Hand-over note: visit to a builder of spot-welding cells

The customer sells complete cells through regional dealers and wants its own floor-mounted six-axis robot arm, about 1,000 a year. It will carry welding guns and grippers for car-body parts.

**Work**
- Payload 235 kg, reach 2.55 m from the first axis to the wrist centre.
- The load's centre of mass lies up to 300 mm in front of the tool flange. The arm must hold it continuously in any pose.
- Turn at least 150° each way on the foot. Bend the wrist at least 100° each way.
- At least 80°/s on the three main axes and 100°/s on the three wrist axes.
- Two shifts a day, among weld spatter, dust and splashed water.

**Services to the tool**
- Cooling water out and back, and air, in half-inch hoses. They must follow the arm in every pose and last in daily work.
- The user adds the tool's own power and signal cables.

**Fitting in**
- Existing floor plates: eight M24 bolts on an 800 mm circle, at 37.5°, 52.5°, 123° and 138° either side of straight ahead.
- Tool flange to ISO 9409-1-160-11-M12.
- Foot with its connection points, without loose cables and hoses: at most 1,250 mm long and 800 mm wide.
- At most 1,500 kg, for the customer's lifting gear.
- The customer's cabinet holds six motor inverters, up to 480 V. It supplies 24 V for brakes behind a 5 A fuse, and reads positions over RS-485.

**Safety and service**
- A fitter must be able to free one axis at a time by hand control at the foot, with the drives off.
- If the control fails at full speed, the turn on the foot must end on something cheap and quick to replace.

Price matters: this is a middle-priced machine. But a stopped line costs the end user more than the robot's repair.

The designer's answer:

**1. What the load asks of each axis**

The payload weighs 235 × 9.81 = 2,305 N. Its centre lies 300 mm beyond the flange, which is 200 mm from the wrist centre. So the wrist holds 2,305 × 0.5 = 1,150 Nm, and about 60 Nm of its own weight.

| Axis | Must hold | Rated / peak |
|---|---|---|
| 1 | no weight, only acceleration | 3,900 / 9,700 Nm |
| 2 | about 10,700 Nm near 45°, less the balancer's 3,000 | 7,800 / 19,500 Nm |
| 3 | 3,800 Nm of load, about 1,300 of arm | 4,900 / 12,200 Nm |
| 4 | about 1,210 Nm, wrist bent square | 1,380 / 3,300 Nm |
| 5 | about 1,210 Nm | 1,350 / 3,300 Nm |
| 6 | the load's offset from the axis | 780 / 1,900 Nm |

Axis 6 could hold the load's centre 780 / 2,305 = 0.34 m off its axis. The arm's own moments are estimates.

**2. Links that reach 2.55 m**

The shoulder lies 320 mm ahead of axis 1 and 780 mm up. The lower arm is 1,075 mm long. The wrist centre is 1,142.5 mm ahead of the elbow and 200 mm above it, so 1,160 mm away. With the lower arm at its 85° limit, reach is 320 + 1,071 + 1,160 = 2,551 mm.

**3. Springs to help the shoulder**

Without help, axis 2 would hold 10,700 Nm on an 8,000 Nm reducer. A counterweight on a 0.5 m tail would need 3,000 / (9.81 × 0.5 × sin 45°) = 865 kg, which the mass limit rules out. Three nested coil springs in a rocking housing do it instead. Together they give about 78 N/mm: 9.3 kN with the arm upright, and 9.3 + 0.078 × 234 = 27.6 kN at the forward limit. Near 45° they pull 15.3 kN on a 196 mm lever, which is 3,000 Nm.

**4. One-sided lower arm**

A forked arm would need a second shoulder bearing on the left, where motor 2 stands 335 mm out. A single arm on the right leaves that side to the motor and cables. It runs about 330 mm beside the load, which twists it by 2,305 × 0.33 = 760 Nm when level. It is therefore a hollow ductile-iron box with 12 mm walls, thickened to 20 mm round its open shoulder pocket.

**5. Motors in the wrist, cables in the forearm**

Motors 5 and 6 could sit behind the elbow and drive through nested shafts, but these would fill the forearm. Putting the motors in the wrist costs 2 × 7.5 kg out there and keeps the tube open for the harness.

- Axis 4 needs a hollow drive. Two 13:117 spur stages give 81:1 round the tube. Eccentric sleeves set the last mesh to 0.03 to 0.06 mm of play at its tightest spot; 0.06 mm at the wheel is 0.2 mm at the load.
- The tube runs in taper bearings 351 mm apart. Just behind the front one it is 128 mm outside and about 105 inside, where the load alone gives 3.03 kNm / 114 cm³ = 27 MPa.
- Axis 5 takes 30, 85 and 56 teeth to an 81:1 reducer, 151:1 in all. Axis 6 has its motor in line, at 93:1.

**6. Joints and bought drives**

Axes 1, 2, 3, 5 and 6 use bought cycloidal reducers, whose own bearings carry the joints; axis 5 has a support bearing in the other cheek as well. Screw friction carries the torque: at axis 2, 24 M16 class 12.9 at about 130 kN on a 290 mm circle hold 24 × 130 × 0.15 × 0.145 = 68 kNm, against a 19.5 kNm peak.

Motors are 5.5 kW for axes 1 to 3, 3 kW for axis 4 and 2.2 kW for axes 5 and 6, each with a resolver and a spring-applied brake. The big ones give 46 Nm, but 5.5 kW sustains that only to 1,140 rpm, while 90°/s on axis 2 needs 15 × 201 = 3,015 rpm. Fast moves with full load live on short-time torque.

**7. A crash that costs one pin**

A 42CrMo4 pin under the frame meets a lug on the base at 172°. A full-speed crash brings an estimated 6.3 kJ. The 44 mm root yields at 9.2 kNm, so it bends 6.3 / 9.2 = 0.68 rad, or 39°. The pin stands in a bored socket and draws out through a notch in the base. Axes 2 and 3 end on polyurethane buffers, 1° past their travel.

**8. Cables inside, hoses outside**

The harness rises through a steel tube of 118 mm bore in axis 1, climbs inside the lower arm and enters the forearm through an acetal liner. For motor 6 it crosses axis 5 as a flat spiral.

The three hoses wear sooner. They rise through axis 1 too, but from the frame up they run outside, mostly in sleeves, with clamps that open. As drawn they end on a bracket gripping the case of reducer 6, so axis 6 can wind up only the loop from there to the tool.

Electrical and process boxes are stacked behind the base. Another 198 mm box in line would push the foot to about 1,300 mm. A sealed case holds the measuring board and the brake board, whose six guarded buttons each free one brake.

**9. Making it at 1,000 a year**

- Base, frame, arms, wrist and balancer housing: sand-cast ductile iron. The volume pays for patterns, and cores give the hollow links. They need 1.5° of draft and 3 mm of stock on machined faces.
- Gear cover, wrist lids and board case: cast aluminium, for low weight.
- Gears: 16MnCr5, hobbed and case-hardened. The tube wheel starts as a forging.
- Pins, eccentric sleeves and tool flange: turned steel, the bearing pins ground.
- Boxes and sheet brackets: laser-cut and folded, the boxes with clinch nuts.
- Hose rail and clamps: sawn and milled aluminium, two clamps cast.
- Springs: coiled, ground at the ends and shot-peened.

**10. Assembly and service**

1. Screw the cable tube and box to the base. Add the frame with reducer 1, then the stop pin and motor 1.
2. Fit reducer 2, motor 2 and the lower arm.
3. Build the upper arm aside. The countershaft and tube wheel go in already meshed. Bolt it to the lower arm.
4. Build the wrist on a bench and bolt it to the tube.
5. Build the balancer, hold its preload in a press, hang it and pin the eye.
6. Fit the connector panel with its board case, draw in the harness, close the hatch and the cable lid, and fill with oil.
7. Fit the hoses last; they come off first.

**11. Check against the brief**

The model doesn't yet have the changes called for below: the larger axis 3 reducer with its redrawn elbow and buffers, the reworked balancer, the hoses' free loop to the tool, the tool cables' entries and clamps, the plate at the brake buttons, the hose sleeves' spatter-proof grade or cover, and the tighter limits on axes 3, 4 and 6.

- Reach: met, 2,551 mm.
- Continuous holding of 235 kg: missed on axis 3, at about 104% of rating with the arm level. Axis 2 has only about 1% in hand. The others are within their torque ratings. The tilting moments on the reducers' bearings are still to be checked with the supplier. Axis 3 must get a larger reducer, rated with margin above 5,100 Nm, and the elbow's castings and buffers must be redrawn round it. The extra weight eats into axis 2's 1%, so the balancer must be reworked to give enough above 3,000 Nm to cover that and any error in the estimated 10,700 Nm, without stressing its springs higher.
- Travel: met, ±170° on the foot (150° asked) and ±120° at the wrist (100°).
- Speed: met by rating, 90°/s at the slowest main axis (80 asked) and 120°/s at the slowest wrist axis (100). Sustained duty is to be worked out from the customer's cycles, then tested: lifting at full speed takes 7.7 × 1.57 = 12 kW on axis 2.
- Hoses: 19 mm outside, which suits a half-inch bore. As far as the bracket they follow every pose; there they stop, short of the tool, which is a miss. They must run on to it in a free loop, with axis 6 limited to the turn that the loop follows when tried with the customer's guns. Lasting life is missed at two extremes. They bend to about 40 mm near −180° of axis 3 and 60 mm at one end of axis 4; lasting work wants about 100. Programs should avoid both, and tighter controller limits on axes 3 and 4 must enforce it, at angles to be measured on the first arm; the brief asks for neither extreme.
- Tool cables: missed as drawn. The user has to cut entries in the process box, so it must get capped ones; the three hoses fill the 42 mm line clamps, which must grow; and the leads must cross axis 6.
- Foot: met, 1,102 × 724 mm of 1,250 × 800.
- Mass: 1,360 kg by estimate as drawn, 140 kg under the limit. The larger reducer, elbow and balancer must fit into that; to be weighed.
- Floor plate and tool flange: met, with eight M24 holes on 800 mm at the angles asked, and eleven M12 and a 12 mm dowel hole on 160 mm.
- Supply: met at 480 V and over RS-485. The brakes take 4 A of the 5 A; the measuring board draws 0.5 A at 24 V through its own plug. The customer must still confirm that the inverters give 18 A for axes 1 to 3, 6 A for axis 4 and 4.5 A for axes 5 and 6, and 2.5 times that for seconds.
- Hand release: met, one button per axis, as long as the cabinet's 24 V is on. A freed arm can drop, so it must be slung first; a plate at the buttons must say so.
- Crash stop: to be tested.
- Two-shift life, spatter and sealing: to be tested. The reducers' life must first be calculated with the supplier, and the polyurethane hose sleeves need a spatter-proof grade or cover. The springs reach 590 to 660 MPa and aren't preset, so they depend on the peening.
- Price: not costed. Parts must be quoted, and repair times estimated for the stopped line, before release.

design.py (build123d, millimetres) builds the pieces and their assembly, and ends with product, the parts list, where each made piece names the folder of its shop programs. Its other words: bodies: what moves as one, the first standing still; joins: how the copies of a body hold; joints: a tree, each at 0 in the pose drawn; stops: copies that meet at the end of a range; loops: pins that close a linkage; couples: gears, screws, belts and cables; springs: their two ends; order: each copy with the way it comes from, and how far; show: about six seconds of the product at work; stands: false if it is held, hung or bolted down; mounted: what a wall, door or bench holds; yearly: how many are made in a year; spec: the ratings, loads, sizes and flows of such a product; drives: what moves each axis; tools: tool points with their payload; harnesses: wires and cables with their ends, holds and runs, cut to length; tolerances: datums, sizes and fits that matter, by piece. Part 1 of 5:

FILE: design.py
"""Six-axis industrial robot, 235 kg at 2.55 m, with its hose package for water and air."""
import math
from bisect import bisect
from functools import cache
from itertools import accumulate
from typing import NamedTuple

from build123d import *


O, X, Y, Z = Vector(0, 0, 0), Vector(1, 0, 0), Vector(0, 1, 0), Vector(0, 0, 1)

# ---------------------------------------------------------------- sizes
SHOULDER_X, SHOULDER_Z, LOWER_ARM, ARM_RISE, FOREARM, HAND = 320, 780, 1075, 200, 1142.5, 200
ROLL_AS_DRAWN, PAYLOAD = 90, 235
SHOULDER = Vector(SHOULDER_X, 0, SHOULDER_Z)
ELBOW = SHOULDER + Z * LOWER_ARM
ROLL = Z * ARM_RISE  # axis 4, from the elbow
WRIST = ELBOW + ROLL + X * FOREARM

# Foundry and machine shop
DRAFT, STOCK, LEAD_IN = 1.5, 3, 0.8
PITCH = {3: 0.5, 4: 0.7, 5: 0.8, 6: 1, 8: 1.25, 10: 1.5, 12: 1.75, 16: 2, 20: 2.5, 24: 3}
CLEARANCE = {3: 3.4, 4: 4.5, 5: 5.5, 6: 6.6, 8: 9, 10: 11, 12: 13.5, 16: 17.5}
HEAD = {3: (5.5, 2.5), 4: (7, 3), 5: (8.5, 4), 6: (10, 5), 8: (13, 6), 10: (16, 8), 12: (18, 10), 16: (24, 14)}  # ISO 4762: head, key
PLUG_M, PLUG_PITCH, PLUG_LENGTH, PLUG_COLLAR = 12, 1.5, 12, (17, 3)  # DIN 908
PLUG_RING, PLUG_FACE_D = (16, 1.5), 20  # DIN 7603 A, and the spot face that it seals on
SET_SCREW = 12
CORD, GROOVE_WIDTH, GROOVE_DEPTH = 2, 2.5, 1.6  # O-rings are squeezed by a fifth
CLINCH_NUTS = {6: (8.7, 0.9, 11, 4), 8: (10.5, 1.4, 12.7, 5.5)}  # shank, its length, body, its height


class Reducer(NamedTuple):
    """A two-stage cycloidal reducer. Its output face is z = 0, and it is driven from +z."""
    length: float
    carrier_d: float
    body_d: float
    flange_d: float
    flange: tuple  # from, to
    circle: float
    screws: int
    m: int
    bore: float
    crank_r: float
    sun_r: float
    gear_t: float
    out_m: int
    out_rows: tuple  # (circle, angles) of the output's screws
    ratio: float
    rated: float
    kg: float


def every(count, start=0.0):
    return tuple(start + 360 * k / count for k in range(count))


def clusters(*offsets):
    return tuple(a + b for a in every(3, 30) for b in offsets)


# Sizes after the catalogue reducers of this class
REDUCER_1 = Reducer(130, 320, 380, 444, (80, 110), 412, 16, 12, 134, 116, 84, 14, 16, ((250, every(12, 15)),), 185, 3900, 84)
REDUCER_2 = Reducer(145, 335, 390, 470, (55, 90), 434, 32, 12, 56, 100, 25, 14, 16, ((290, every(24, 7.5)),), 201, 8000, 104)
REDUCER_3 = Reducer(120, 275, 320, 390, (43, 73), 358, 24, 12, 56, 82, 25, 11, 12,
                    ((228, clusters(-21, -7, 7, 21)), (182, clusters(-17, 0, 17)), (136, clusters(-11, 11))), 201, 4900, 62)
REDUCER_5 = Reducer(64, 160, 186, 220, (39, 53), 203, 16, 8, 25, 46, 17, 7, 12, ((120, clusters(-19.5, 0, 19.5)),), 81, 1350, 13.5)
REDUCER_6 = Reducer(58, 128, 154, 190, (24, 38), 172, 8, 8, 36, 40, 16, 8, 10, ((80, every(12)),), 93, 780, 8.5)
RING_PINS, HEAD_SINK = 40, 8  # the heads of the output screws of reducer 5 are sunk so far, and pass 5 under its gears


class Motor(NamedTuple):
    """A servomotor. Its flange face is z = 0, its shaft points to -z, its sockets are on +x."""
    square: float
    length: float
    flange_t: float
    corner_r: float
    pilot: float
    circle: float
    m: int
    shaft_d: float
    shaft_length: float
    key: float
    stator_d: float
    kg: float


# Sizes after the catalogue motors of this class
MAIN_MOTOR = Motor(180, 335, 18, 26, 130, 200, 12, 32, 50, 10, 164, 26)
ROLL_MOTOR = Motor(130, 272, 12, 26, 95, 145, 8, 28, 44, 0, 118, 12)
WRIST_MOTOR = Motor(120, 215, 14, 24, 80, 130, 8, 19, 40, 6, 104, 7.5)
PILOT_LENGTH = 7
SHANK_D, SHANK_LENGTH, CROSS_PIN_D, CROSS_PIN_IN = 16, 30, 4, 22  # the pinion of axis 4 is pressed and pinned into its motor's hollow shaft end

# Base
DRUM_R, DRUM_TOP, SOLE, FOOT_TOP, FOOT_X, FOOT_Y, FOOT_IN = 346, 182, 20, 55, 378, 362, 160
BASE_FACE, BASE_CEILING, FLOOR_CIRCLE = 215, 166, 800
TUNNEL_X, TUNNEL_Y, TUNNEL_TOP = -400, 238, 212
STOP_R, STOP_PIN_D, STOP_ROOT_D, STOP_PAD_TOP = 275, 36, 44, 197
STOP_LUG_W, STOP_LUG_TOP, STOP_SOCKET = 38, 250, (56, 90)  # the pin meets the lug at 172 degrees
DRAIN_R, DRAIN_D, DRAIN_Z, DRAIN_CORD_R = 104, 10, 203, 9
CABLE_TUBE_D, TUBE_SEAT = 130, 203
BOX_X, BOX_Y, BOX_FLOOR, BOX_SHEET = -612, 252, 12, 3
PROCESS_BOX = (-600, -402, 335)  # from x, to x, top

# Frame
FRAME_FACE = BASE_FACE + REDUCER_1.flange[1]
DECK, GEAR_ROOF = 420, 392
MOTOR_1_R, MOTOR_1_ANGLE, PINION_1_R = 170, 110, 27
ARM_FACE, MOTOR_2_FACE, WEB_CLAMP_Y = -155, 70, -143
CHEEK_FACE = ARM_FACE + REDUCER_2.flange[1]
CHEEK_R = 256
UPPER_CENTRE_BEARING, LOWER_CENTRE_BEARING, UPPER_CENTRE_Z = (180, 225, 22), (150, 190, 20), 368  # the centre gear of axis 1 runs in these
CENTRE_SEAL = (160, 12)  # outside, width; its lip looks down, to the oil
CABLE_HOLE, HOLE_LIP = [(194, 490, 42), (270, 460, 38), (254, 478, 46)], 9  # x, z and radius of its three corners
# The web flares into the hub and runs up into the shoulder disc: z, rear x, front x, outer y at the rear, in its hollow and at its front rim, inner y, rear corner
WEB_ROWS = [(327, 30, 268, -178, -140, -116, 52, 60), (336, 26, 312, -190, -154, -138, 68, 60), (360, 24, 350, -194, -156, -147, 73, 60),
            (400, 26, 394, -184, -142, -148, 73, 62), (424, 46, 416, -160, -132, -148, 73, 58), (460, 72, 444, -143, -123, -148, 73, 48),
            (520, 85, 486, -138, -118, -148, 73, 40), (580, 86, 522, -140, -120, -148, 73, 34), (640, 77, 545, -143, -128, -148, 73, 28),
            (720, 52, 558, -146, -140, -148, 50, 22), (803, 17, 552, -148, -146, -148, 26, 16)]
WEB_WALL, WEB_RIM, WEB_WINDOW = 16, 24, (-92, 48, 418, 580)  # the cables come in from behind: y and z

# End stops of axes 2 and 3: past the working range a damper is squeezed between two radial faces of iron
TRAVEL = {2: (-65, 85), 3: (-180, 70)}
OVERRUN, DAMPER, DAMPER_PLATE, DAMPER_SCREWS = 1, (60, 40, 40), 4, 32  # the damper along the joint's axis, along its radius, and high
DAMPER_2_R, DAMPER_2_Y, LEDGE_ANGLES = 264, -114, (176, -46)
DAMPER_3_R, DAMPER_3_Y, LUG_ANGLES = 232, -212, (40, -30)
STOP_LUGS = [[(148, -20, 20), (160, -58, 34), (228, -22, 22)], [(150, 16, 16), (226, 22, 22), (164, 82, 56)]]  # corners: along the face that is met, off it, radius

# Balancer
BALANCER_Y, EAR_GAP, EAR_T = -205, 203, 36
TRUNNION = Vector(-365, BALANCER_Y, 630)
CRANK = Vector(-224, BALANCER_Y, -67)  # the rod's eye, from the shoulder
ROD_WAY = SHOULDER + CRANK - TRUNNION
ROD_REACH, BALANCER_TILT = ROD_WAY.length, math.degrees(math.atan2(ROD_WAY.Z, ROD_WAY.X))
CAN_R, CAN_REAR, CAN_FRONT, CAN_WALL, TRUNNION_FACE = 175, -165, 355, 12, 199
# Axis 2 draws the rod 234 at its limit, 240 when its damper is met and 266 with that crushed flat. The springs are solid only after 274
ROD_D, ROD_END, ROD_SHOULDER, ROD_STUD, STROKE = 60, -136, 380, 37, 268
ROD_M, ROD_PITCH, RELIEF_D, RELIEF_W, RELIEF_R = 27, 2, 23.8, 4, 1.5  # the rod's stud, on which the eye is screwed home, and the rounded relief at its foot
SPRING_SEATS = {"outer": (ROD_END, 330), "middle": (ROD_END + 4, 330), "inner": (ROD_END + 8, 326)}  # on the piston and in the housing
SPRINGS = {"outer": (25, 308, 5.5, 600), "middle": (21, 248, 6.75, 590), "inner": (18, 196, 8, 540)}  # wire, outside, active coils, free length
SPRING_PILOTS = [outside - 2 * wire - 4 for wire, outside, *_ in SPRINGS.values()]

# Lower arm: z, rear x, front x, inner y, outer y, front chamfer along x and along y
HUB_R, HEAD_R, ARM_WALL, WEB_T = 186, 161, 12, 28
POCKET_WALL, POCKET_TAPER = 20, (200, 360)  # the wall round the open pocket, and the heights between which it thins to the arm's
ELBOW_FILLET = 40  # at the foot of the elbow's plate, towards the arm housing
ARM_SECTIONS = 36  # through which the skin and the core are lofted
ELBOW_FACE, ELBOW_OUTSIDE, ELBOW_GRIP = -325, -374, 32
ARM_ROWS = [(0, -HUB_R, HUB_R, -160, -292, 30, 18), (100, -160, 207, -165, -356, 58, 56), (180, -124, 222, -174, -378, 68, 62),
            (260, -106, 231, -184, -391, 72, 64), (360, -104, 230, -193, -403, 70, 63), (450, -116, 222, -202, -413, 64, 61),
            (630, -146, 203, -224, -433, 48, 50), (800, -175, 181, -242, -445, 36, 34), (880, -180, 171, -251, -443, 32, 28),
            (975, -160, 152, -290, -378, 20, 15), (LOWER_ARM, -HEAD_R, HEAD_R, -316, ELBOW_OUTSIDE, 16, 12)]
ARM_WINDOW_Z, PLATE_Y = 560, (-428, -498, -525)
WASHER = (24, 2)  # ISO 7093 for M8, under the screws of the arm plate

# Arm housing, from the elbow
HOUSING_FACE, MOTOR_3_FACE = ELBOW_FACE + REDUCER_3.flange[1], -175
BARREL_R, BARREL_FRONT, CASE_R, CASE_FRONT, CASE_RIM, MOTOR_4_FACE = 105, 235, 174, -140, -250, -120
PAD_TOP, PAD_X = 312, (-85, 70)
# The hood's sections, from the elbow's cup to its domed end: y, rear x, front x, z of its rear and front lower corners, top, corner radius
HOOD_ROWS = [(-216, -198, 198, -198, -198, 198, 190), (-165, -182, 197, -148, -204, 200, 164), (-110, -169, 195, -92, -218, 204, 134),
             (-62, -160, 189, -50, -220, 208, 110), (-24, -150, 176, -14, -192, 211, 94), (-2, -140, 158, 8, -152, 213, 82), (8, -127, 134, 24, -108, 214, 70)]
FRONT_BEARING, REAR_BEARING = (140, 190, 32), (120, 165, 29)  # bore, outside, width
FRONT_BEARING_X, REAR_BEARING_X = 190, -160
RING_GRIP = 0.04  # by which the seat of an outer ring is bored small
SHIM_T = 2  # chosen 0.05 thicker than the gap that is measured, which preloads the two taper bearings
TUBE_REAR, TUBE_FRONT, TUBE_R, TUBE_FLANGE_R, TUBE_FLANGE_T = -180, 630, 91, 113, 22
WRIST_PILOT, WRIST_CIRCLE, WHEEL_CIRCLE = 170, 204, 98
WHEEL_CORD_R = 39.5  # an O-ring inside the circle of the tube wheel's screws keeps the oil out of the tube
TUBE_WINDOW_W, TUBE_WINDOW_X = 50, (370, 440)


class Gear(NamedTuple):
    module: float
    teeth: int
    shift: float
    width: float
    backlash: float = 0.08

    @property
    def r(self):
        return self.module * self.teeth / 2

    @property
    def tip(self):
        return self.r + self.module * (1 + self.shift)


PINION_4, COUNTER_WHEEL = Gear(1.5, 13, 0.3, 24, 0.05), Gear(1.5, 117, -0.3, 18, 0.1)
COUNTER_PINION, TUBE_WHEEL = Gear(2.5, 13, 0.3, 52, 0.05), Gear(2.5, 117, -0.3, 50, 0.15)
PINION_5, IDLER, WHEEL_5 = Gear(2, 30, 0, 12), Gear(2, 85, 0, 12), Gear(2, 56, 0, 12)
COUNTER_ANGLE, MOTOR_4_ANGLE, FIRST_STAGE_X, LAST_STAGE_X = 5, -45, -186, -244
COUNTER_BEARING, COUNTER_BEARINGS_X = (25, 52, 15), (CASE_RIM - 15, -163)
COUNTER_PLAY = 0.4  # the countershaft floats so far between the ribs of its two roller bearings
COUNTER_JOURNALS_X = (COUNTER_BEARINGS_X[0] + COUNTER_PLAY, COUNTER_BEARINGS_X[1])
# The countershaft's bearings sit in eccentric sleeves. Both are turned toward the tube wheel by the same number of holes, until the last mesh
# has 0.03 to 0.06 of play at its tightest spot; that takes no more than 0.015 from the first mesh
ECCENTRIC_D, ECCENTRIC_FLANGE, ECCENTRIC_CIRCLE, ECCENTRIC_HOLES, THROW = 62, (86, 4), 74, 24, 0.15
IDLER_BEARING, TILT_BEARING, EYE_BEARING = (20, 42, 12), (80, 110, 16), (35, 72, 28)

# Wrist, from its centre; z is axis 5
WRIST_FACE = TUBE_FRONT - FOREARM
FORK_R, FORK_GAP, FORK_RIMS, FORK_FLOORS = 122, (-98, 110), (-135, 150), (-112, 124)
GEAR_5_Z, IDLER_BOSS = 158, 146
IDLER_X = -(WHEEL_5.r + IDLER.r)
MOTOR_5_X = IDLER_X - IDLER.r - PINION_5.r
TILT_R, TILT_END, TILT_FLAT, MOTOR_6_FACE, OUTPUT_6 = 95, 100, 88, 88, 174
OUTPUT_5 = FORK_FLOORS[1] - REDUCER_5.flange[0]
TILT_BEARING_Z, WRIST_NECK, CABLE_BUSH_D = -118, WRIST_FACE + 14, 44
FLANGE_D, TOOL_CIRCLE, TOOL_RECESS, TOOL_DOWEL = 200, 160, 100, 12  # ISO 9409-1-160-11-M12

# Hose package
HOSE_D, LOWER_HOSE_D, SLEEVE_D = 72, 58, 78
CLAMP_W, CLAMP_T, CLAMP_H, CLAMP_SCREWS = 112, 44, 52, 92
YOKE_W, YOKE_T, YOKE_H, YOKE_R, YOKE_BORE, YOKE_SCREWS, YOKE_GRIP = 130, 48, 64, 24, 92, 106, 45  # a half of the two clamps on the rail
BALL_STOP_D, BALL_STOP_X, COLLAR_D, COLLAR_X, CUFF_D, CUFF_X, BUSH_BORE = 120, -104, 126, 58, 92, 196, 82  # x from the front clamp
RAIL_FOOT, RAIL_BRACKET, RAIL_NOTCH = (210, 116, 35), (240, 140, 50), (76, 28)
RAIL, RAIL_X, RAIL_BLOCK, RAIL_BLOCK_X, SADDLE_H, SADDLE_X = 40, (-385, 225), (44, 76, 50), (-90, 90), 12, (-226, 174)
RAIL_BED = PAD_TOP + RAIL_FOOT[2] + RAIL_BRACKET[2]
RAIL_Z = RAIL_BED + RAIL / 2
BRACKET_X, BRACKET_T, BRACKET_R, BRACKET_TOP = 164, 32, 124, 296
GUIDE_TOP, GUIDE_T, RING_WIRE = 854, 8, 8


# ---------------------------------------------------------------- drawing aids
def side(y):
    """The plane at y; its sketch axes are x and z, and it faces -y."""
    return Plane.XZ.offset(-y)


def across(x):
    """The plane at x; its sketch axes are y and z."""
    return Plane.YZ.offset(x)


def level(z):
    return Plane.XY.offset(z)


def facing(at, way):
    return Plane(origin=at, x_dir=Y if abs(way.X) > 0.1 else X, z_dir=way)


def place(at, way, x_way=None):
    return (Plane(origin=at, x_dir=x_way, z_dir=way) if x_way else facing(at, way)).location


def polar(r, angle):
    return r * math.cos(math.radians(angle)), r * math.sin(math.radians(angle))


def ring(centre, axis, d, angles):
    """Spots on a circle about X, Y or Z."""
    u, v = (Y, Z) if axis == X else (X, Z) if axis == Y else (X, Y)
    return [Vector(centre) + u * a + v * b for a, b in (polar(d / 2, angle) for angle in angles)]


def mirrored(half):
    """A whole outline from its half on the plus side of the second axis."""
    return [*half, *[(u, -v, *r) for u, v, *r in half[::-1] if v]]


def outline(corners):
    """A face from corners (u, v) or (u, v, radius)."""
    turn = sum(a[0] * b[1] - a[1] * b[0] for a, b in zip(corners, [*corners[1:], corners[0]]))
    with BuildSketch() as sketch:
        Polygon(*[c[:2] for c in (corners if turn > 0 else corners[::-1])], align=None)
        for u, v, *r in corners:
            if r:
                fillet(sketch.vertices().sort_by_distance((u, v, 0))[0], r[0])
    return sketch.face()


def belt_ways(circles):
    """The angle at which a belt leaves each circle."""
    return [math.degrees(math.atan2(b[1] - a[1], b[0] - a[0]) - math.acos((a[2] - b[2]) / math.dist(a[:2], b[:2])))
            for a, b in zip(circles, [*circles[1:], circles[0]])]


def belt(*circles, inset=0.0):
    """The face inside a belt that runs anticlockwise round circles (u, v, radius)."""
    circles = [(u, v, r - inset) for u, v, r in circles]
    ways = belt_ways(circles)
    on = lambda c, angle: Vector(*c[:2]) + Vector(*polar(c[2], angle))
    with BuildSketch() as sketch:
        with BuildLine():
            for k, c in enumerate(circles):
                ThreePointArc(on(c, ways[k - 1]), on(c, ways[k - 1] + (ways[k] - ways[k - 1]) % 360 / 2), on(c, ways[k]))
                Line(on(c, ways[k]), on(circles[(k + 1) % len(circles)], ways[k]))
        make_face()
    return sketch.face()


def oblong(u0, u1, v0, v1, r=0):
    return outline([(u, v, r) if r else (u, v) for u, v in ((u0, v0), (u1, v0), (u1, v1), (u0, v1))])


def prism(face, plane, height, draft=0.0, edge=0.0):
    """An extrusion from a plane, with draft and a rounded far edge."""
    way = plane.z_dir * math.copysign(1, height)
    start = plane * face
    with BuildPart() as part:
        extrude(start if start.normal_at().dot(way) > 0 else -start, abs(height), taper=draft)
        if edge:
            fillet(part.faces().sort_by(Axis(plane.origin, way))[-1].edges(), edge)
    return part.part


def slab(face, parting, up, down, edge=0.0, draft=DRAFT):
    """A body that is drafted both ways from its parting."""
    with BuildPart() as part:
        add(prism(face, parting, up, draft, edge))
        add(prism(face, parting, -down, draft, edge))
    return part.part


def turned(profile, at=O, way=Z):
    """A body of revolution from corners (radius, length) or (radius, length, fillet)."""
    axes = facing(at, way)
    with BuildPart() as part:
        revolve(Plane(origin=at, x_dir=axes.x_dir, z_dir=-axes.y_dir) * outline(profile), Axis(at, way))
    return part.part


def sleeve(d, bore, z0, z1, at=O, way=Z):
    return turned([(bore / 2, z0), (d / 2, z0), (d / 2, z1), (bore / 2, z1)], at, way)


def boss(at, way, d, depth):
    """A cast boss whose top is at the spot."""
    return turned([(0, -depth), (d / 2 + depth * 0.12, -depth), (d / 2, 0, 2), (0, 0)], at, way)


def smooth(rows, count):
    """Rows at even steps, on curves that pass through the given ones and never overshoot them."""
    steps = [math.hypot(b[0] - a[0], max(abs(v - u) for u, v in zip(a[1:5], b[1:5]))) for a, b in zip(rows, rows[1:])]
    rates = [[(v - u) / h for u, v in zip(a, b)] for a, b, h in zip(rows, rows[1:], steps)]
    slopes = [rates[0], *([2 * p * q / (p + q) if p * q > 0 else 0 for p, q in zip(a, b)] for a, b in zip(rates, rates[1:])), rates[-1]]
    out = []
    for i in range(count):
        s, k = i * sum(steps) / (count - 1), 0
        while k < len(steps) - 1 and s > steps[k]:
            s, k = s - steps[k], k + 1
        t, h = s / steps[k], steps[k]
        out.append([(1 + 2 * t) * (1 - t) ** 2 * a + t * (1 - t) ** 2 * h * p + t * t * (3 - 2 * t) * b + t * t * (t - 1) * h * q
                    for a, b, p, q in zip(rows[k], rows[k + 1], slopes[k], slopes[k + 1])])
    return out


def rounded(corners):
    """The edges of a run through corners (point, how far its rounding reaches)."""
    toward = lambda a, b: a[0] + (b[0] - a[0]).normalized() * a[1]
    edges = [Edge.make_line(corners[0][0], toward(corners[1], corners[0]))]
    for before, corner, after in zip(corners, corners[1:], corners[2:]):
        if corner[1]:
            edges.append(Edge.make_bezier(toward(corner, before), corner[0], toward(corner, after)))
        edges.append(Edge.make_line(toward(corner, after), toward(after, corner)))
    return edges


def oval(x, half, z0, z1, n):
    """A section across x, drafted from z = 0. n: 2 is an ellipse, 5 nearly square."""
    edges = []
    for high in (z1, z0):
        lean = math.tan(math.radians(2 * DRAFT)) * abs(high)
        turns = [k * math.pi / 400 for k in range(401)]
        rise = [abs(math.sin(t)) ** (2 / n) if 0 < k < 400 else 0 for k, t in enumerate(turns)]
        fine = [Vector(x, (half - lean * r) * math.copysign(abs(math.cos(t)) ** (2 / n), math.cos(t)), high * r) for t, r in zip(turns, rise)]
        run = [0, *accumulate((b - a).length for a, b in zip(fine, fine[1:]))]
        spots = [(bisect(run, s := run[-1] * k / 12) - 1, s) for k in range(1, 12)]
        points = [fine[0], *(fine[i] + (fine[i + 1] - fine[i]) * ((s - run[i]) / (run[i + 1] - run[i])) for i, s in spots), fine[-1]]
        ways = [Vector(0, -lean, way * high).normalized() * (run[-1] / 12) for way in (1, -1)]
        edges.append(Edge.make_spline(points, ways, parameters=list(range(13)), scale=False))
    return Wire(edges)


# ---------------------------------------------------------------- machined features
class Cut(NamedTuple):
    """One machined feature. way points out of the metal; the spots lie on the finished face."""
    name: str
    kind: str
    way: Vector
    spots: list
    d: float
    depth: float
    inner: float = 0
    pitch: float = 0  # of a fine thread


def land(name, way, spots, d, inner=0, height=STOCK + 3):
    """A round face."""
    return Cut(name, "land", way, spots, d, height, inner)


def skim(name, way, path, d, height=STOCK + 3):
    """The face that a cutter of d leaves along a path."""
    return Cut(name, "skim", way, path, d, height)


def seat(name, way, spots, d, depth, cored=0):
    """A fitting bore with a lead-in."""
    return Cut(name, "seat", way, spots, d, depth, cored)


def spigot(name, way, spots, d, height):
    """A fitting round that stands on the spot, with a lead-in."""
    return Cut(name, "spigot", way, spots, d, height)


def drilled(name, way, spots, d, depth):
    return Cut(name, "drill", way, spots, d, depth)


def witness(way, spot):
    """A zero mark. The two of an axis stand in line when its turn count is set"""
    return drilled("zero mark", way, [spot], 3, 1.5)


def sunk(name, way, spots, d, depth):
    """A counterbore."""
    return Cut(name, "sink", way, spots, d, depth)


def reamed(name, way, spots, d, depth):
    return Cut(name, "ream", way, spots, d, depth)


def tapped(name, way, spots, m, depth):
    return Cut(name, "tap", way, spots, m, depth)


def blind(name, way, spots, m, depth):
    """A thread in the wall of an oil room: its drill stops short."""
    return Cut(name, "tap", way, spots, m, depth, 1.6 * PITCH[m])


def plug_holes(name, way, spots, depth):
    """Threads for screw plugs; the spots lie on their spot faces."""
    return Cut(name, "tap", way, spots, PLUG_M, depth, pitch=PLUG_PITCH)


def spot_faced(plugs, height=16):
    """Those threads, each under the face for its sealing ring."""
    return [*(land("plug faces", cut.way, cut.spots, PLUG_FACE_D, 0, height) for cut in plugs), *plugs]


def tap_drill(cut):
    """Diameter and depth of the hole under a thread."""
    pitch = cut.pitch or PITCH[cut.d]
    return round(cut.d - pitch + 0.01, 1), cut.depth + (cut.inner or 3 * pitch)


class Groove(NamedTuple):
    """The groove of a face seal, along a belt round circles in the plane that faces that way from the spot."""
    way: Vector
    at: Vector
    circles: list
    inset: float = 0
    name: str = "seal groove"
    kind: str = "groove"


def cord(groove):
    """The O-ring that lies in a groove."""
    path = (facing(groove.at, groove.way).offset(CORD / 2 - GROOVE_DEPTH) * belt(*groove.circles, inset=groove.inset)).outer_wire()
    with BuildPart() as part:
        with BuildSketch(Plane(origin=path @ 0, x_dir=groove.way, z_dir=path % 0)):
            Circle(CORD / 2)
        sweep(path=path)
    return part.part


def removed(cut):
    """The solids that a feature takes away."""
    if cut.kind == "groove":
        if len(cut.circles) == 1:
            return [sleeve(*(2 * cut.circles[0][2] + s * GROOVE_WIDTH for s in (1, -1)), -GROOVE_DEPTH, 0, cut.at, cut.way)]
        outer, inner = (belt(*cut.circles, inset=cut.inset + s * GROOVE_WIDTH / 2) for s in (-1, 1))
        return [prism((outer - inner).face(), facing(cut.at, cut.way), -GROOVE_DEPTH)]
    r, deep, over = cut.d / 2, -cut.depth, 2 * STOCK
    if cut.kind == "skim":
        axes = facing(cut.spots[0], cut.way)
        path = [axes.to_local_coords(p) for p in cut.spots]
        return [prism(belt((a.X, a.Y, r), (b.X, b.Y, r)), axes, cut.depth) for a, b in zip(path, path[1:])]
    if cut.kind == "land":
        profile = [(0, 0), (r, 0), (r, cut.depth), (0, cut.depth)]
    elif cut.kind == "seat":
        profile = [(0, deep), (r, deep), (r, -LEAD_IN), (r + LEAD_IN, 0), (0, 0)]
    elif cut.kind == "spigot":
        profile = [(r, 0), (r + over, 0), (r + over, cut.depth), (r - LEAD_IN, cut.depth), (r, cut.depth - LEAD_IN)]
    elif cut.kind == "tap":
        core, hole = tap_drill(cut)
        profile = [(0, -hole), (core / 2, -hole), (core / 2, deep), (r, deep), (r, over), (0, over)]
    else:
        profile = [(0, deep - 0.6 * (r - 0.1) * (cut.kind == "ream")), (r, deep), (r, over), (0, over)]
    tool = turned(profile)
    return [place(spot, cut.way) * tool for spot in cut.spots]


def machine(cuts):
    """Takes the features out of the part that is being built."""
    for kinds in (("land", "skim"), ("seat", "spigot", "drill", "sink", "ream", "tap"), ("groove",)):
        if tools := [solid for cut in cuts if cut.kind in kinds for solid in removed(cut)]:
            add(tools, mode=Mode.SUBTRACT)


# ---------------------------------------------------------------- folded sheet
class Sheet(NamedTuple):
    """A piece with parallel bends. path: corners of one face, in the plane; the metal lies to its left.
    edges: for each leg, stations (share of its flat length, from, to) along the plane's normal.
    holes: (spot, d) or (spot, length along the leg, width)."""
    t: float
    plane: Plane
    path: list
    edges: list
    holes: list = []
    threads: list = []


def legs(sheet):
    """Each flat leg: where it starts, its direction, its length, and the bend that follows (inside radius 1.5 t)."""
    corners = [Vector(*p) for p in sheet.path]
    ways = [(b - a).normalized() for a, b in zip(corners, corners[1:])]
    bends = [0, *(math.degrees(math.atan2(a.cross(b).Z, a.dot(b))) for a, b in zip(ways, ways[1:])), 0]
    back = [sheet.t * (2.5 if a > 0 else 1.5) * math.tan(math.radians(abs(a) / 2)) for a in bends]
    return [(corners[k] + way * back[k], way, (corners[k + 1] - corners[k]).length - back[k] - back[k + 1], bends[k + 1]) for k, way in enumerate(ways)]


def square(w0, w1):
    return [(0, w0, w1), (1, w0, w1)]


def leg_planes(sheet):
    """For each leg a plane on the path's face: x along the leg, z into the metal, y against the sheet's plane's normal."""
    world = sheet.plane.from_local_coords
    return [Plane(origin=world(start), x_dir=world(way) - world(O), z_dir=world(Z.cross(way)) - world(O)) for start, way, _, _ in legs(sheet)]


def leg_holes(sheet, plane, length):
    spots = [(plane.to_local_coords(Vector(spot)), size) for spot, *size in sheet.holes]
    return [(p.X, p.Y, *size) for p, size in spots if -0.1 < p.Z < sheet.t + 0.1 and 0 < p.X < length]


def folded(sheet):
    with BuildPart() as part:
        for (_, _, length, bend), plane, stations in zip(legs(sheet), leg_planes(sheet), sheet.edges):
            with BuildSketch(plane):
                add(outline([(s * length, -w1) for s, _, w1 in stations] + [(s * length, -w0) for s, w0, _ in stations[::-1]]))
                for u, v, *size in leg_holes(sheet, plane, length):
                    with Locations((u, v)):
                        Circle(size[0] / 2, mode=Mode.SUBTRACT) if len(size) == 1 else Rectangle(*size, mode=Mode.SUBTRACT)
            extrude(amount=sheet.t)
            if bend:
                _, w0, w1 = stations[-1]
                centre = plane.from_local_coords((length, 0, sheet.t * (2.5 if bend > 0 else -1.5)))
                revolve(plane * (across(length) * oblong(-w1, -w0, 0, sheet.t)), Axis(centre, plane.y_dir * -bend), abs(bend))
        machine(sheet.threads)
    return part.part


# ---------------------------------------------------------------- shared screw patterns
def case_spots(reducer, centre, axis):
    return ring(centre, axis, reducer.circle, every(reducer.screws, 180 / reducer.screws))


def output_spots(reducer, centre, axis):
    return [spot for d, angles in reducer.out_rows for spot in ring(centre, axis, d, angles)]


def motor_spots(motor, centre, axis):
    return ring(centre, axis, motor.circle, every(4, 45))


def motor_mount(name, motor, centre, way, wall, thread=0):
    """The face, pilot and threads that a motor stands on."""
    lap = ring(centre, way, (motor.square - 46) * math.sqrt(2), (45, 135, 225, 315, 45))
    return [skim(f"{name} face", way, lap, 50, STOCK + 6),
            seat(f"{name} pilot", way, [centre], motor.pilot, wall, motor.pilot - 2 * STOCK),
            blind(f"{name} screws", way, motor_spots(motor, centre, way), motor.m, thread or 1.5 * motor.m + 3)]


MOTOR_1 = Vector(*polar(MOTOR_1_R, MOTOR_1_ANGLE), DECK)
COUNTER = ring(ROLL, X, 2 * (TUBE_WHEEL.r + COUNTER_PINION.r), [COUNTER_ANGLE])[0]
THROW_WAY = ring(O, X, 2, [COUNTER_ANGLE + 90])[0]
ECCENTRIC_AT = COUNTER - THROW_WAY * THROW
MOTOR_4 = ring(COUNTER, X, 2 * (COUNTER_WHEEL.r + PINION_4.r), [MOTOR_4_ANGLE])[0]
MOTOR_5 = Vector(MOTOR_5_X, 0, FORK_FLOORS[1])


# ---------------------------------------------------------------- base
STOP_PAD_ANGLES = [s * (22.5 + 15 * k) for s in (1, -1) for k in range(8)]
FOOT_ANGLES = (45, 130.5, -130.5, -45)
BOX_SPOTS = [Vector(-378, y, TUNNEL_TOP) for y in (-195, -65, 65, 195)]
CABLE_TUBE_SPOTS = ring(Z * TUBE_SEAT, Z, 150, every(4, 45))
BASE_CLAMPS = [Vector(-235, y, BASE_CEILING) for y in (45, -45, 115)]  # harness, process lines, earth stud
DRAIN = Vector(DRAIN_R, 0, BASE_FACE)
BASE_PLUGS = [plug_holes("oil drain 1", X, [Vector(192, 0, DRAIN_Z)], 16)]  # under the lowest point of reducer 1


@cache
def base_skin():
    with BuildPart() as part:
        add(turned([(0, SOLE), (DRUM_R + 2, SOLE), (DRUM_R - 3, DRUM_TOP, 8), (198, DRUM_TOP + 6, 16), (193, BASE_FACE + 2 + STOCK), (0, BASE_FACE + 2 + STOCK)]))
        add(prism(oblong(TUNNEL_X, -215, -TUNNEL_Y, TUNNEL_Y, 22), level(SOLE), TUNNEL_TOP + STOCK - SOLE, DRAFT, 6))
        for sx in (1, -1):
            for sy in (1, -1):
                foot = [(FOOT_IN, FOOT_IN, 12), (FOOT_X, FOOT_IN, 14), (FOOT_X, FOOT_Y, 48), (FOOT_IN, FOOT_Y, 14)]
                add(prism(outline([(sx * x, sy * y, r) for x, y, r in foot]), level(SOLE), FOOT_TOP - SOLE, 3, 5))
                # A gusset on each side of a front foot, and one on a rear foot
                gussets = [((FOOT_IN + 6, FOOT_IN + 34, 250, FOOT_Y - 6), (FOOT_IN + 10, FOOT_IN + 30, 255, 306))]
                gussets += [((250, FOOT_X - 6, FOOT_IN + 6, FOOT_IN + 34), (255, 306, FOOT_IN + 10, FOOT_IN + 30))] * (sx > 0)
                for sections in gussets:
                    loft([level(z) * oblong(*sorted((sx * x0, sx * x1)), *sorted((sy * y0, sy * y1)), 8)
                          for z, (x0, x1, y0, y1) in zip((FOOT_TOP - 4, DRUM_TOP - 3), sections)])
        add([prism(belt(*[(*polar(FLOOR_CIRCLE / 2, a + b), 26) for b in (-7.5, 7.5)]), level(SOLE), -SOLE - STOCK, 3) for a in FOOT_ANGLES])
        # Pads for the limit blocks of axis 1, and its fixed stop
        pad = prism(outline([(232, -19, 6), (334, -31, 6), (334, 31, 6), (232, 19, 6)]), level(DRUM_TOP - 3), STOP_PAD_TOP - DRUM_TOP + 3, 6)
        add([pad.rotate(Axis.Z, a) for a in STOP_PAD_ANGLES])
        add(prism(oblong(-STOP_R - 58, -STOP_R + 47, -STOP_LUG_W / 2, STOP_LUG_W / 2, 10), level(TUNNEL_TOP - 2), STOP_LUG_TOP - TUNNEL_TOP + 2, DRAFT, 5))
        # The stop pin is drawn out through the notch in front
        add(prism(oblong(245, 420, -80, 80, 22), level(BASE_FACE), 70 - BASE_FACE, 3, 8), mode=Mode.SUBTRACT)
    return part.part


@cache
def base_room():
    """Ribbed and open below, with the cable tunnel to the rear"""
    with BuildPart() as part:
        add(turned([(0, -30), (DRUM_R - 15, -30), (DRUM_R - 13, SOLE), (DRUM_R - 18, DRUM_TOP - 13, 14), (165, DRUM_TOP - 9, 6), (150, BASE_CEILING - STOCK, 6),
                    (62, BASE_CEILING - STOCK), (62, 250), (0, 250)]))
        add(prism(oblong(229, 420, -96, 96, 34), level(BASE_FACE), 54 - BASE_FACE, 3, 12), mode=Mode.SUBTRACT)
        rib = prism(outline([(168, 190), (168, 135, 20), (300, 30), (360, 30), (360, 190)]), side(7), 14)
        add([rib.rotate(Axis.Z, s * a) for s in (1, -1) for a in (30, 60, 90, 120)], mode=Mode.SUBTRACT)
        add(prism(oblong(-TUNNEL_Y + 22, TUNNEL_Y - 22, 60, TUNNEL_TOP - 18, 16), across(-236), TUNNEL_X + 186))
        add(prism(oblong(-STOP_R - 9, -STOP_R + 9, -TUNNEL_Y, TUNNEL_Y), level(TUNNEL_TOP), -40, 3), mode=Mode.SUBTRACT)  # a rib under the stop lug
        add([boss(spot - Z * STOCK, -Z, 26, 36) for spot in BASE_CLAMPS], mode=Mode.SUBTRACT)
    return part.part


BASE_CUTS = [
    *[skim("foot", -Z, ring(O, Z, FLOOR_CIRCLE, (a - 7.5, a + 7.5)), 63) for a in FOOT_ANGLES],
    land("ceiling", -Z, [Z * BASE_CEILING], 290, 120),
    land("clamp seats", -Z, BASE_CLAMPS, 32),
    land("reducer face", Z, [Z * (BASE_FACE + 2)], 396, 120),
    seat("reducer pilot", Z, [Z * (BASE_FACE + 2)], REDUCER_1.carrier_d, 2, 124),
    seat("tube flange", Z, [Z * BASE_FACE], 170, BASE_FACE - TUBE_SEAT, 124),
    seat("cable tube", Z, [Z * TUBE_SEAT], CABLE_TUBE_D, 39, 124),
    skim("box seat", Z, [Vector(-372, y, TUNNEL_TOP) for y in (-280, 280)], 63),
    skim("gate", -Z, [Vector(TUNNEL_X - 8.5, y, SOLE + 42) for y in (-40, 40)], 20, 45),
    drilled("floor bolts M24", Z, ring(Z * FOOT_TOP, Z, FLOOR_CIRCLE, [a + b for a in FOOT_ANGLES for b in (-7.5, 7.5)]), 25, 58),
    drilled("reducer screws", Z, output_spots(REDUCER_1, Z * BASE_FACE, Z), CLEARANCE[16], 52),
    tapped("limit blocks", Z, ring(Z * STOP_PAD_TOP, Z, 2 * STOP_R + 20, STOP_PAD_ANGLES), 12, 38),
    tapped("box screws", Z, BOX_SPOTS, 6, 12),
    tapped("tube screws", Z, CABLE_TUBE_SPOTS, 6, 13),
    tapped("cable clamps", -Z, BASE_CLAMPS, 8, 14),
    tapped("lifting eyes and fork pockets", Z, [Vector(sx * 332, sy * 318, FOOT_TOP) for sx in (1, -1) for sy in (1, -1)], 20, 41),
    Groove(Z, DRAIN, [(0, 0, DRAIN_CORD_R)]),
    drilled("oil way", Z, [DRAIN], DRAIN_D, BASE_FACE - DRAIN_Z),
    drilled("oil way", X, BASE_PLUGS[0].spots, DRAIN_D, BASE_PLUGS[0].spots[0].X - DRAIN_R + DRAIN_D),
    skim("plug's flat", Z, [BASE_PLUGS[0].spots[0] + Vector(10, y, -PLUG_FACE_D / 2) for y in (-12, 12)], 20, 28),
    *BASE_PLUGS,
    witness(Z, Vector(232, 0, DRUM_TOP + 4))]


def make_base():
    with BuildPart() as part:
        add(base_skin())
        add(base_room(), mode=Mode.SUBTRACT)
        machine(BASE_CUTS)
    return part.part


# ---------------------------------------------------------------- frame
EAR_FACES = (BALANCER_Y - EAR_GAP - EAR_T, BALANCER_Y + EAR_GAP + EAR_T)
EAR_CENTRES = [Vector(TRUNNION.X, y, TRUNNION.Z) for y in EAR_FACES]
TRUNNION_PIN_D, TRUNNION_CIRCLE = 50, 74
STOP_PIN_SEAT = Vector(STOP_R, 0, FRAME_FACE - 9)
GUIDE_SPOTS = [Vector(x, EAR_FACES[0], z) for x, z in ((-368, 540), (-320, 540), (-272, 540), (-320, 492))]
FRAME_CLAMPS = [Vector(150, MOTOR_2_FACE, 585), Vector(345, WEB_CLAMP_Y, 440)]
CRADLE = [(8, [(-335, 432), (-250, 372), (-120, 332), (-20, 345), (-40, 396), (-290, 434)]),
          (-215, [(-335, 430), (-255, 382), (-130, 344), (-35, 348), (-50, 386), (-290, 430)]),
          (-340, [(-335, 434), (-270, 394), (-170, 366), (-115, 378), (-125, 410), (-290, 440)]),
          (EAR_FACES[0] + 12, [(-332, 462), (-295, 428), (-225, 416), (-190, 428), (-205, 470), (-295, 490)])]
REAR_LEDGE, FRONT_LEDGE = ((SHOULDER_X + x, SHOULDER_Z + z) for x, z in (polar(400, angle) for angle in LEDGE_ANGLES))
OVER_LEDGES = [REAR_LEDGE, (SHOULDER_X, SHOULDER_Z), FRONT_LEDGE, (FRONT_LEDGE[0], 900), (REAR_LEDGE[0], 900)]


def web_section(z, x0, x1, rear, hollow, rim, inner, corner, wall=0):
    """The web across z: round behind, hollow on its outer side, with a raised rim in front, and drafted from y = 0."""
    x0, x1, rear, hollow, rim, inner = x0 + wall, x1 - 1.3 * wall, rear + wall, hollow + wall, rim + wall, inner - wall
    slope, corner, edge = math.tan(math.radians(2 * DRAFT)), corner - wall / 2, WEB_RIM - wall / 2
    start, end = Vector(x1 + rim * slope - edge - 4, rim, z), Vector(x0 - rear * slope + corner + 4, rear, z)
    round_back = [(x1 + rim * slope, rim, edge), (x1, 0, 0), (x1 - inner * slope, inner, 0.45 * inner), (x0 + inner * slope, inner, 0.45 * inner), (x0, 0, 0), (x0 - rear * slope, rear, corner)]
    face = [Vector(end.X + share * (start.X - end.X), y, z) for share, y in ((0, rear), (0.15, rear), (0.3, hollow), (0.7, hollow), (0.92, hollow), (0.9, rim), (1, rim))]
    return Wire([*rounded([(start, 0), *((Vector(x, y, z), r) for x, y, r in round_back), (end, 0)]), Edge.make_bezier(*face)])


@cache
def frame_skin():
    with BuildPart() as part:
        # Web under the shoulder; its two ledges stop axis 2
        add(Solid.make_loft([web_section(*row) for row in smooth(WEB_ROWS, 30)]))
        add(prism(outline(OVER_LEDGES), side(CHEEK_FACE + 4), 100, -0.5), mode=Mode.SUBTRACT)
        add(turned([(0, CHEEK_FACE - STOCK), (239, CHEEK_FACE - STOCK), (242, -160), (0, -160)], SHOULDER, Y), mode=Mode.SUBTRACT)
        add(slab(outline([(408, 399, 8), (467, 476, 8), (449, 490, 8), (390, 413, 8)]), side(0), 120, 52, 3))  # pad along its front
        add(boss(FRAME_CLAMPS[1] - Y * STOCK, -Y, 22, 20))
        # Shoulder disc, and the hub over reducer 1
        add(turned([(0, CHEEK_FACE - STOCK), (CHEEK_R - 2, CHEEK_FACE - STOCK, 5), (CHEEK_R, 0), (CHEEK_R - 1, 24, 18), (200, 36, 30),
                    (150, MOTOR_2_FACE + STOCK, 12), (0, MOTOR_2_FACE + STOCK)], SHOULDER, Y))
        add(turned([(0, FRAME_FACE - STOCK), (223, FRAME_FACE - STOCK), (223, 358, 6), (208, 364, 8), (204, DECK - 4, 30), (0, DECK)]))
        add(prism(oblong(MOTOR_1.X - 96, MOTOR_1.X + 96, MOTOR_1.Y - 96, MOTOR_1.Y + 96, 30), level(DECK + STOCK), -66, 0, 12))
        add(boss(STOP_PIN_SEAT - Z * STOCK, -Z, STOP_SOCKET[0] + 30, 40))
        # Cradle and ears of the balancer
        loft([side(y) * outline([(x, z, 12) for x, z in corners]) for y, corners in CRADLE])
        crown = [(TRUNNION.X - 108, TRUNNION.Z + 60, 58), (TRUNNION.X + 38, TRUNNION.Z + 60, 58)]
        add(slab(outline([*crown, (-165, 420, 14), (-250, 404, 60), (-335, 442, 60)]), side(EAR_FACES[0] + 20), 20 + STOCK, EAR_T - 20, 7))
        inner_ear = outline([*crown, (-215, 510, 150), (-100, 400, 14), (-200, 345, 30), (-335, 425, 60)])
        add(prism(inner_ear, side(0), EAR_T - EAR_FACES[1], DRAFT))
        add(prism(inner_ear, side(0), -EAR_FACES[1] - STOCK, DRAFT, 4))
    return part.part


@cache
def frame_rooms():
    """The two gear rooms, the cable way through the web, and the cradle's hollow"""
    with BuildPart() as hub:
        add(turned([(0, 290), (187, 290), (187, 347), (178, 347), (176, GEAR_ROOF, 14), (UPPER_CENTRE_BEARING[0] / 2 + 4, GEAR_ROOF),
                    (UPPER_CENTRE_BEARING[0] / 2 + STOCK, UPPER_CENTRE_Z - STOCK), (70, UPPER_CENTRE_Z - STOCK), (70, DECK - 18, 12), (88, DECK), (88, 450), (0, 450)]))
        add(sleeve(MAIN_MOTOR.pilot - 2 * STOCK, 0, -22, 30, MOTOR_1))
        add(sleeve(68, 0, -60, 0, MOTOR_1))
    shoulder = turned([(0, -110), (192, -110), (192, -8), (184, -8), (182, 18, 8), (128, 50, 12), (62, 50), (62, 110), (0, 110)], SHOULDER, Y)
    with BuildPart() as web:
        add(Solid.make_loft([web_section(*row, wall=WEB_WALL) for row in smooth(WEB_ROWS, 30) if 344 < row[0] < 770]))
        add(Pos(0, 0, -50) * prism(outline(OVER_LEDGES), side(-26), 140), mode=Mode.SUBTRACT)
        add(prism(oblong(SHOULDER_X, 600, 690, 900), side(80), 240), mode=Mode.SUBTRACT)
        add(prism(oblong(*WEB_WINDOW, 30), across(44), 80))
        add(turned([(0, -200), (CHEEK_R + 2, -200), (CHEEK_R + 2, -28, 8), (212, -28, 8), (206, 70), (0, 70)], SHOULDER, Y), mode=Mode.SUBTRACT)
        add(turned([(0, 300), (310, 300), (310, 378, 8), (212, 378, 8), (207, DECK + 2, 30), (0, DECK + 2)]), mode=Mode.SUBTRACT)
        add(boss(STOP_PIN_SEAT + Z * (STOP_SOCKET[1] + 22), Z, STOP_SOCKET[0] + 20, 92), mode=Mode.SUBTRACT)
        # The cable hole opens out in a rounded lip
        loft([side(y) * belt(*CABLE_HOLE, inset=-share * HOLE_LIP) for y, share in ((-96, 0), (-110, 0), (-122, 0.15), (-132, 0.7), (-142, 1.7), (-152, 3))])
    with BuildPart() as cradle:
        sections = [side(y) * outline([(corners[k][0] + dx, corners[k][1] + dz, 4) for k, dx, dz in ((1, -6, 16), (2, 0, 13), (4, -8, -12), (5, 4, -13))]) for y, corners in CRADLE]
        loft(sections)
        extrude(sections[0], 60, Y)
        add(sleeve(436, 0, 300, 500), mode=Mode.SUBTRACT)
    return [hub.part, shoulder, web.part, cradle.part]


FRAME_PLUGS = [plug_holes("oil plugs 1", Z, ring(Z * (DECK - 5), Z, 250, (255, 60)), 29),
               plug_holes("oil plugs 2", Y, [SHOULDER + Vector(0, MOTOR_2_FACE, z) for z in (115, -174)], 53)]
# Holes by which the frame is held for machining; those in the cradle also drain it
FRAME_TOOLING = [drilled("tooling holes", Z, [Vector(x, y, 432) for x in (-245, -205) for y in (-140, -200, -260, -320)], 6.8, 80),
                 drilled("tooling holes", Y, [Vector(x, EAR_FACES[1], z) for x, z in ((-150, 432), (-172, 452))], 6.8, EAR_T + 3)]
STOP_PIN_THREAD = tapped("stop pin", -Z, [STOP_PIN_SEAT + Z * (STOP_SOCKET[1] + 1)], 16, 26)
FRAME_CUTS = [
    land("reducer 1 face", -Z, [Z * FRAME_FACE], 452, 370, 12),
    seat("reducer 1 pilot", -Z, [Z * FRAME_FACE], REDUCER_1.body_d, 21, 374),
    land("centre spigot face", -Z, [Z * UPPER_CENTRE_Z], 196, 136),
    spigot("centre bearing", -Z, [Z * (UPPER_CENTRE_Z + UPPER_CENTRE_BEARING[2])], UPPER_CENTRE_BEARING[0] + RING_GRIP, UPPER_CENTRE_BEARING[2]),
    seat("tube seal", -Z, [Z * UPPER_CENTRE_Z], *CENTRE_SEAL, 140),
    land("stop pin seat", -Z, [STOP_PIN_SEAT], STOP_SOCKET[0] + 36),
    seat("stop pin socket", -Z, [STOP_PIN_SEAT], STOP_SOCKET[0], STOP_SOCKET[1] + 1),
    *motor_mount("motor 1", MAIN_MOTOR, MOTOR_1, Z, 12),
    land("reducer 2 face", -Y, [SHOULDER + Y * CHEEK_FACE], 474, 380),
    seat("reducer 2 pilot", -Y, [SHOULDER + Y * CHEEK_FACE], REDUCER_2.body_d, 56, 384),
    *motor_mount("motor 2", MAIN_MOTOR, SHOULDER + Y * MOTOR_2_FACE, Y, 21, 24),
    land("clamp seat", Y, FRAME_CLAMPS[:1], 24),
    land("clamp seat", -Y, FRAME_CLAMPS[1:], 24),
    land("outer ear face", -Y, [Vector(-310, EAR_FACES[0], 550)], 400),
    seat("outer ear bore", -Y, EAR_CENTRES[:1], TRUNNION_PIN_D, EAR_T + 1),
    land("inner ear face", Y, EAR_CENTRES[1:], 98, 0, 12),
    seat("inner ear bore", Y, EAR_CENTRES[1:], TRUNNION_PIN_D, EAR_T + 1),
    tapped("reducer 1 screws", -Z, case_spots(REDUCER_1, Z * FRAME_FACE, Z), 12, 23),
    tapped("reducer 2 screws", -Y, case_spots(REDUCER_2, SHOULDER + Y * CHEEK_FACE, Y), 12, 23),
    STOP_PIN_THREAD,
    *[tapped("trunnion screws", way, ring(centre, Y, TRUNNION_CIRCLE, every(4, 45)), 8, 15) for way, centre in zip((-Y, Y), EAR_CENTRES)],
    tapped("hose guide screws", -Y, GUIDE_SPOTS, 8, 18),
    tapped("cable clamp", Y, FRAME_CLAMPS[:1], 8, WEB_WALL + 1),
    tapped("cable clamp", -Y, FRAME_CLAMPS[1:], 8, 14),
    blind("lifting eye", Z, [SHOULDER + Vector(0, -12, CHEEK_R)], 16, 30),
    witness(Z, SHOULDER + Vector(0, CHEEK_FACE + 6, CHEEK_R - 2)),
    *spot_faced(FRAME_PLUGS, 18)]

def make_frame():
    with BuildPart() as part:
        add(frame_skin())
        add(frame_rooms(), mode=Mode.SUBTRACT)
        machine(FRAME_CUTS + FRAME_TOOLING)
    return part.part


# ---------------------------------------------------------------- lower arm, from the shoulder
PLATE_SPOTS = [Vector(x, y, z) for y, z, xs in ((PLATE_Y[0], 470, (-62, 50)), (PLATE_Y[1], 805, (-92, 58))) for x in xs]
ARM_CLAMPS = [Vector(50, ARM_FACE - WEB_T, 85), Vector(0, -218, 660)]
ARM_EARTH = Vector(-70, ARM_FACE - WEB_T, 75)
LIFTING_LUG = Vector(222, -345, 692)
LUG_FACE, LUG_R = BALANCER_Y - 50, 40
# The eye's bearing and its two spacers float 0.5 a side between the fork's machined pads, so that the trunnions alone line up the rod
SPACER_D, SPACER_T = 44, 10
PAD_GAP = EYE_BEARING[2] + 2 * SPACER_T + 1
PIN_LOCK = Vector(CRANK.X, LUG_FACE + 12, CRANK.Z)


def damper_seat(centre, r, angle, end):
    """The plane that a damper stands on, if its face is met at that angle; end: -1 or 1, the way round that it looks."""
    angle -= end * OVERRUN
    way = ring(O, Y, 2, [angle + 90 * end])[0]
    return Plane(origin=ring(centre, Y, 2 * r, [angle])[0] - way * DAMPER[2], x_dir=Y, z_dir=way)


DAMPER_SEATS = [*(damper_seat(Y * DAMPER_2_Y, DAMPER_2_R, angle + limit, end) for angle, limit, end in zip(LEDGE_ANGLES, TRAVEL[2], (1, -1))),
                *(damper_seat(Vector(0, DAMPER_3_Y, LOWER_ARM), DAMPER_3_R, angle - limit, end) for angle, limit, end in zip(LUG_ANGLES, TRAVEL[3], (-1, 1)))]
DAMPER_SPOTS = [X * (s * DAMPER_SCREWS / 2) for s in (1, -1)]


def buttress(plane, root, length, tail):
    """The cast lug behind a damper of axis 2; the two meet as a rib. root: how far it reaches into the arm."""
    top = DAMPER[0] / 2 + 1
    profile = outline([(-root, 0), (top, 0), (top, -24, 12), (-tail, 20 - length, 20), (-tail, -length), (-root, -length)])
    return plane * prism(profile, side(DAMPER[1] / 2), DAMPER[1])


def arm_section(z, x0, x1, inner, outer, along, deep, wall=0):
    """The lower arm across z: a box with a wide chamfer in front and a narrow one behind, crowned for draft."""
    x0, x1, inner, outer = x0 + wall, x1 - wall, inner - wall, outer + wall
    slope, r = math.tan(math.radians(DRAFT)), min(8, 0.25 * math.hypot(along, deep))
    rear = min(along, 30), min(deep, 26)
    corners = [Vector(x, y, z) for x, y in ((0, inner), (x0, inner + x0 * slope), (x0, outer + rear[1]), (x0 + rear[0], outer - (x0 + rear[0]) * slope),
                                            (0, outer), (x1 - along, outer + (x1 - along) * slope), (x1, outer + deep), (x1, inner - x1 * slope))]
    toward = lambda a, b: a + (b - a).normalized() * r * (a.X != 0)
    edges = []
    for before, corner, after in zip([corners[-1], *corners], corners, [*corners[1:], corners[0]]):
        if corner.X:
            edges.append(Edge.make_bezier(toward(corner, before), corner, toward(corner, after)))
        edges.append(Edge.make_line(toward(corner, after), toward(after, corner)))
    return Wire(edges)


@cache
def lower_arm_skin():
    hub = [(z, -x, x, -160, -292 - 0.31 * z, 10 + x / 9.3, 12 + x / 31) for x, z in (polar(HUB_R, -a) for a in (82, 70, 56, 42, 28, 14))]
    head = [(LOWER_ARM + z, -x, x, *ARM_ROWS[-1][3:5], 10 + x / 27, 12) for x, z in (polar(HEAD_R, a) for a in (14, 28, 42, 56, 70, 82))]
    with BuildPart() as part:
        add(Solid.make_loft([arm_section(*row) for row in smooth(hub + ARM_ROWS + head, ARM_SECTIONS)]))
        # Room for the arm housing, and the two joint faces
        add(turned([(0, ELBOW_FACE - 6), (44, ELBOW_FACE - 6), (50, ELBOW_FACE + 5), (214, ELBOW_FACE + 5, ELBOW_FILLET), (222, -220), (0, -220)], Z * LOWER_ARM, Y), mode=Mode.SUBTRACT)
        add(sleeve(354, 0, -175, ARM_FACE + 5, O, Y))
        add(turned([(0, ARM_FACE - 7), (80, ARM_FACE - 7), (86, ARM_FACE + 6), (0, ARM_FACE + 6)], O, Y), mode=Mode.SUBTRACT)
        # Fork for the balancer's eye
        lug = belt((CRANK.X, CRANK.Z, LUG_R), (-140, -45, 62))
        add(prism(lug, side(BALANCER_Y - 26), 24 + STOCK, 0, 5))
        add(prism(lug, side(BALANCER_Y + 26), -23, 0, 5))
        add([boss(CRANK - way * (PAD_GAP / 2 - STOCK), way, SPACER_D + 2, 8) for way in (Y, -Y)])
        add([boss(spot - Y * STOCK, -Y, 32, depth) for spot, depth in zip(PLATE_SPOTS, (26, 26, 64, 64))])
        add([prism(belt((spot.X, spot.Z, 16), (spot.X, spot.Z + 62, 16)), side(-436), 20, 5, 3) for spot in PLATE_SPOTS[2:]])  # ribs above the upper two
        add([buttress(plane, 86, 134, 44) for plane in DAMPER_SEATS[:2]])
        # One block on the inner side carries both dampers of axis 3
        block = [plane.from_local_coords((0, s * DAMPER[1] / 2)) for plane in DAMPER_SEATS[2:] for s in (1, -1)]
        add(prism(outline([(p.X, p.Z) for p in block]), side(DAMPER_3_Y + DAMPER[0] / 2 + 1), 78))
        # Raised rim round the elbow's face
        add(turned([(134, 10), (150, 10), (148, -6, 3), (137, -6, 3)], Vector(0, ELBOW_OUTSIDE, LOWER_ARM), Y))
        add(boss(ARM_CLAMPS[1] + Y * STOCK, Y, 26, 20))
        # Lifting lug on the front
        add(prism(oblong(LIFTING_LUG.Y - 18, LIFTING_LUG.Y + 18, LIFTING_LUG.Z - 38, LIFTING_LUG.Z + 38, 11), across(LIFTING_LUG.X - 42), 42, 4, 5))
    return part.part


def arm_wall(z):
    low, high = POCKET_TAPER
    return ARM_WALL + (POCKET_WALL - ARM_WALL) * min(1, max(0, (high - z) / (high - low)))
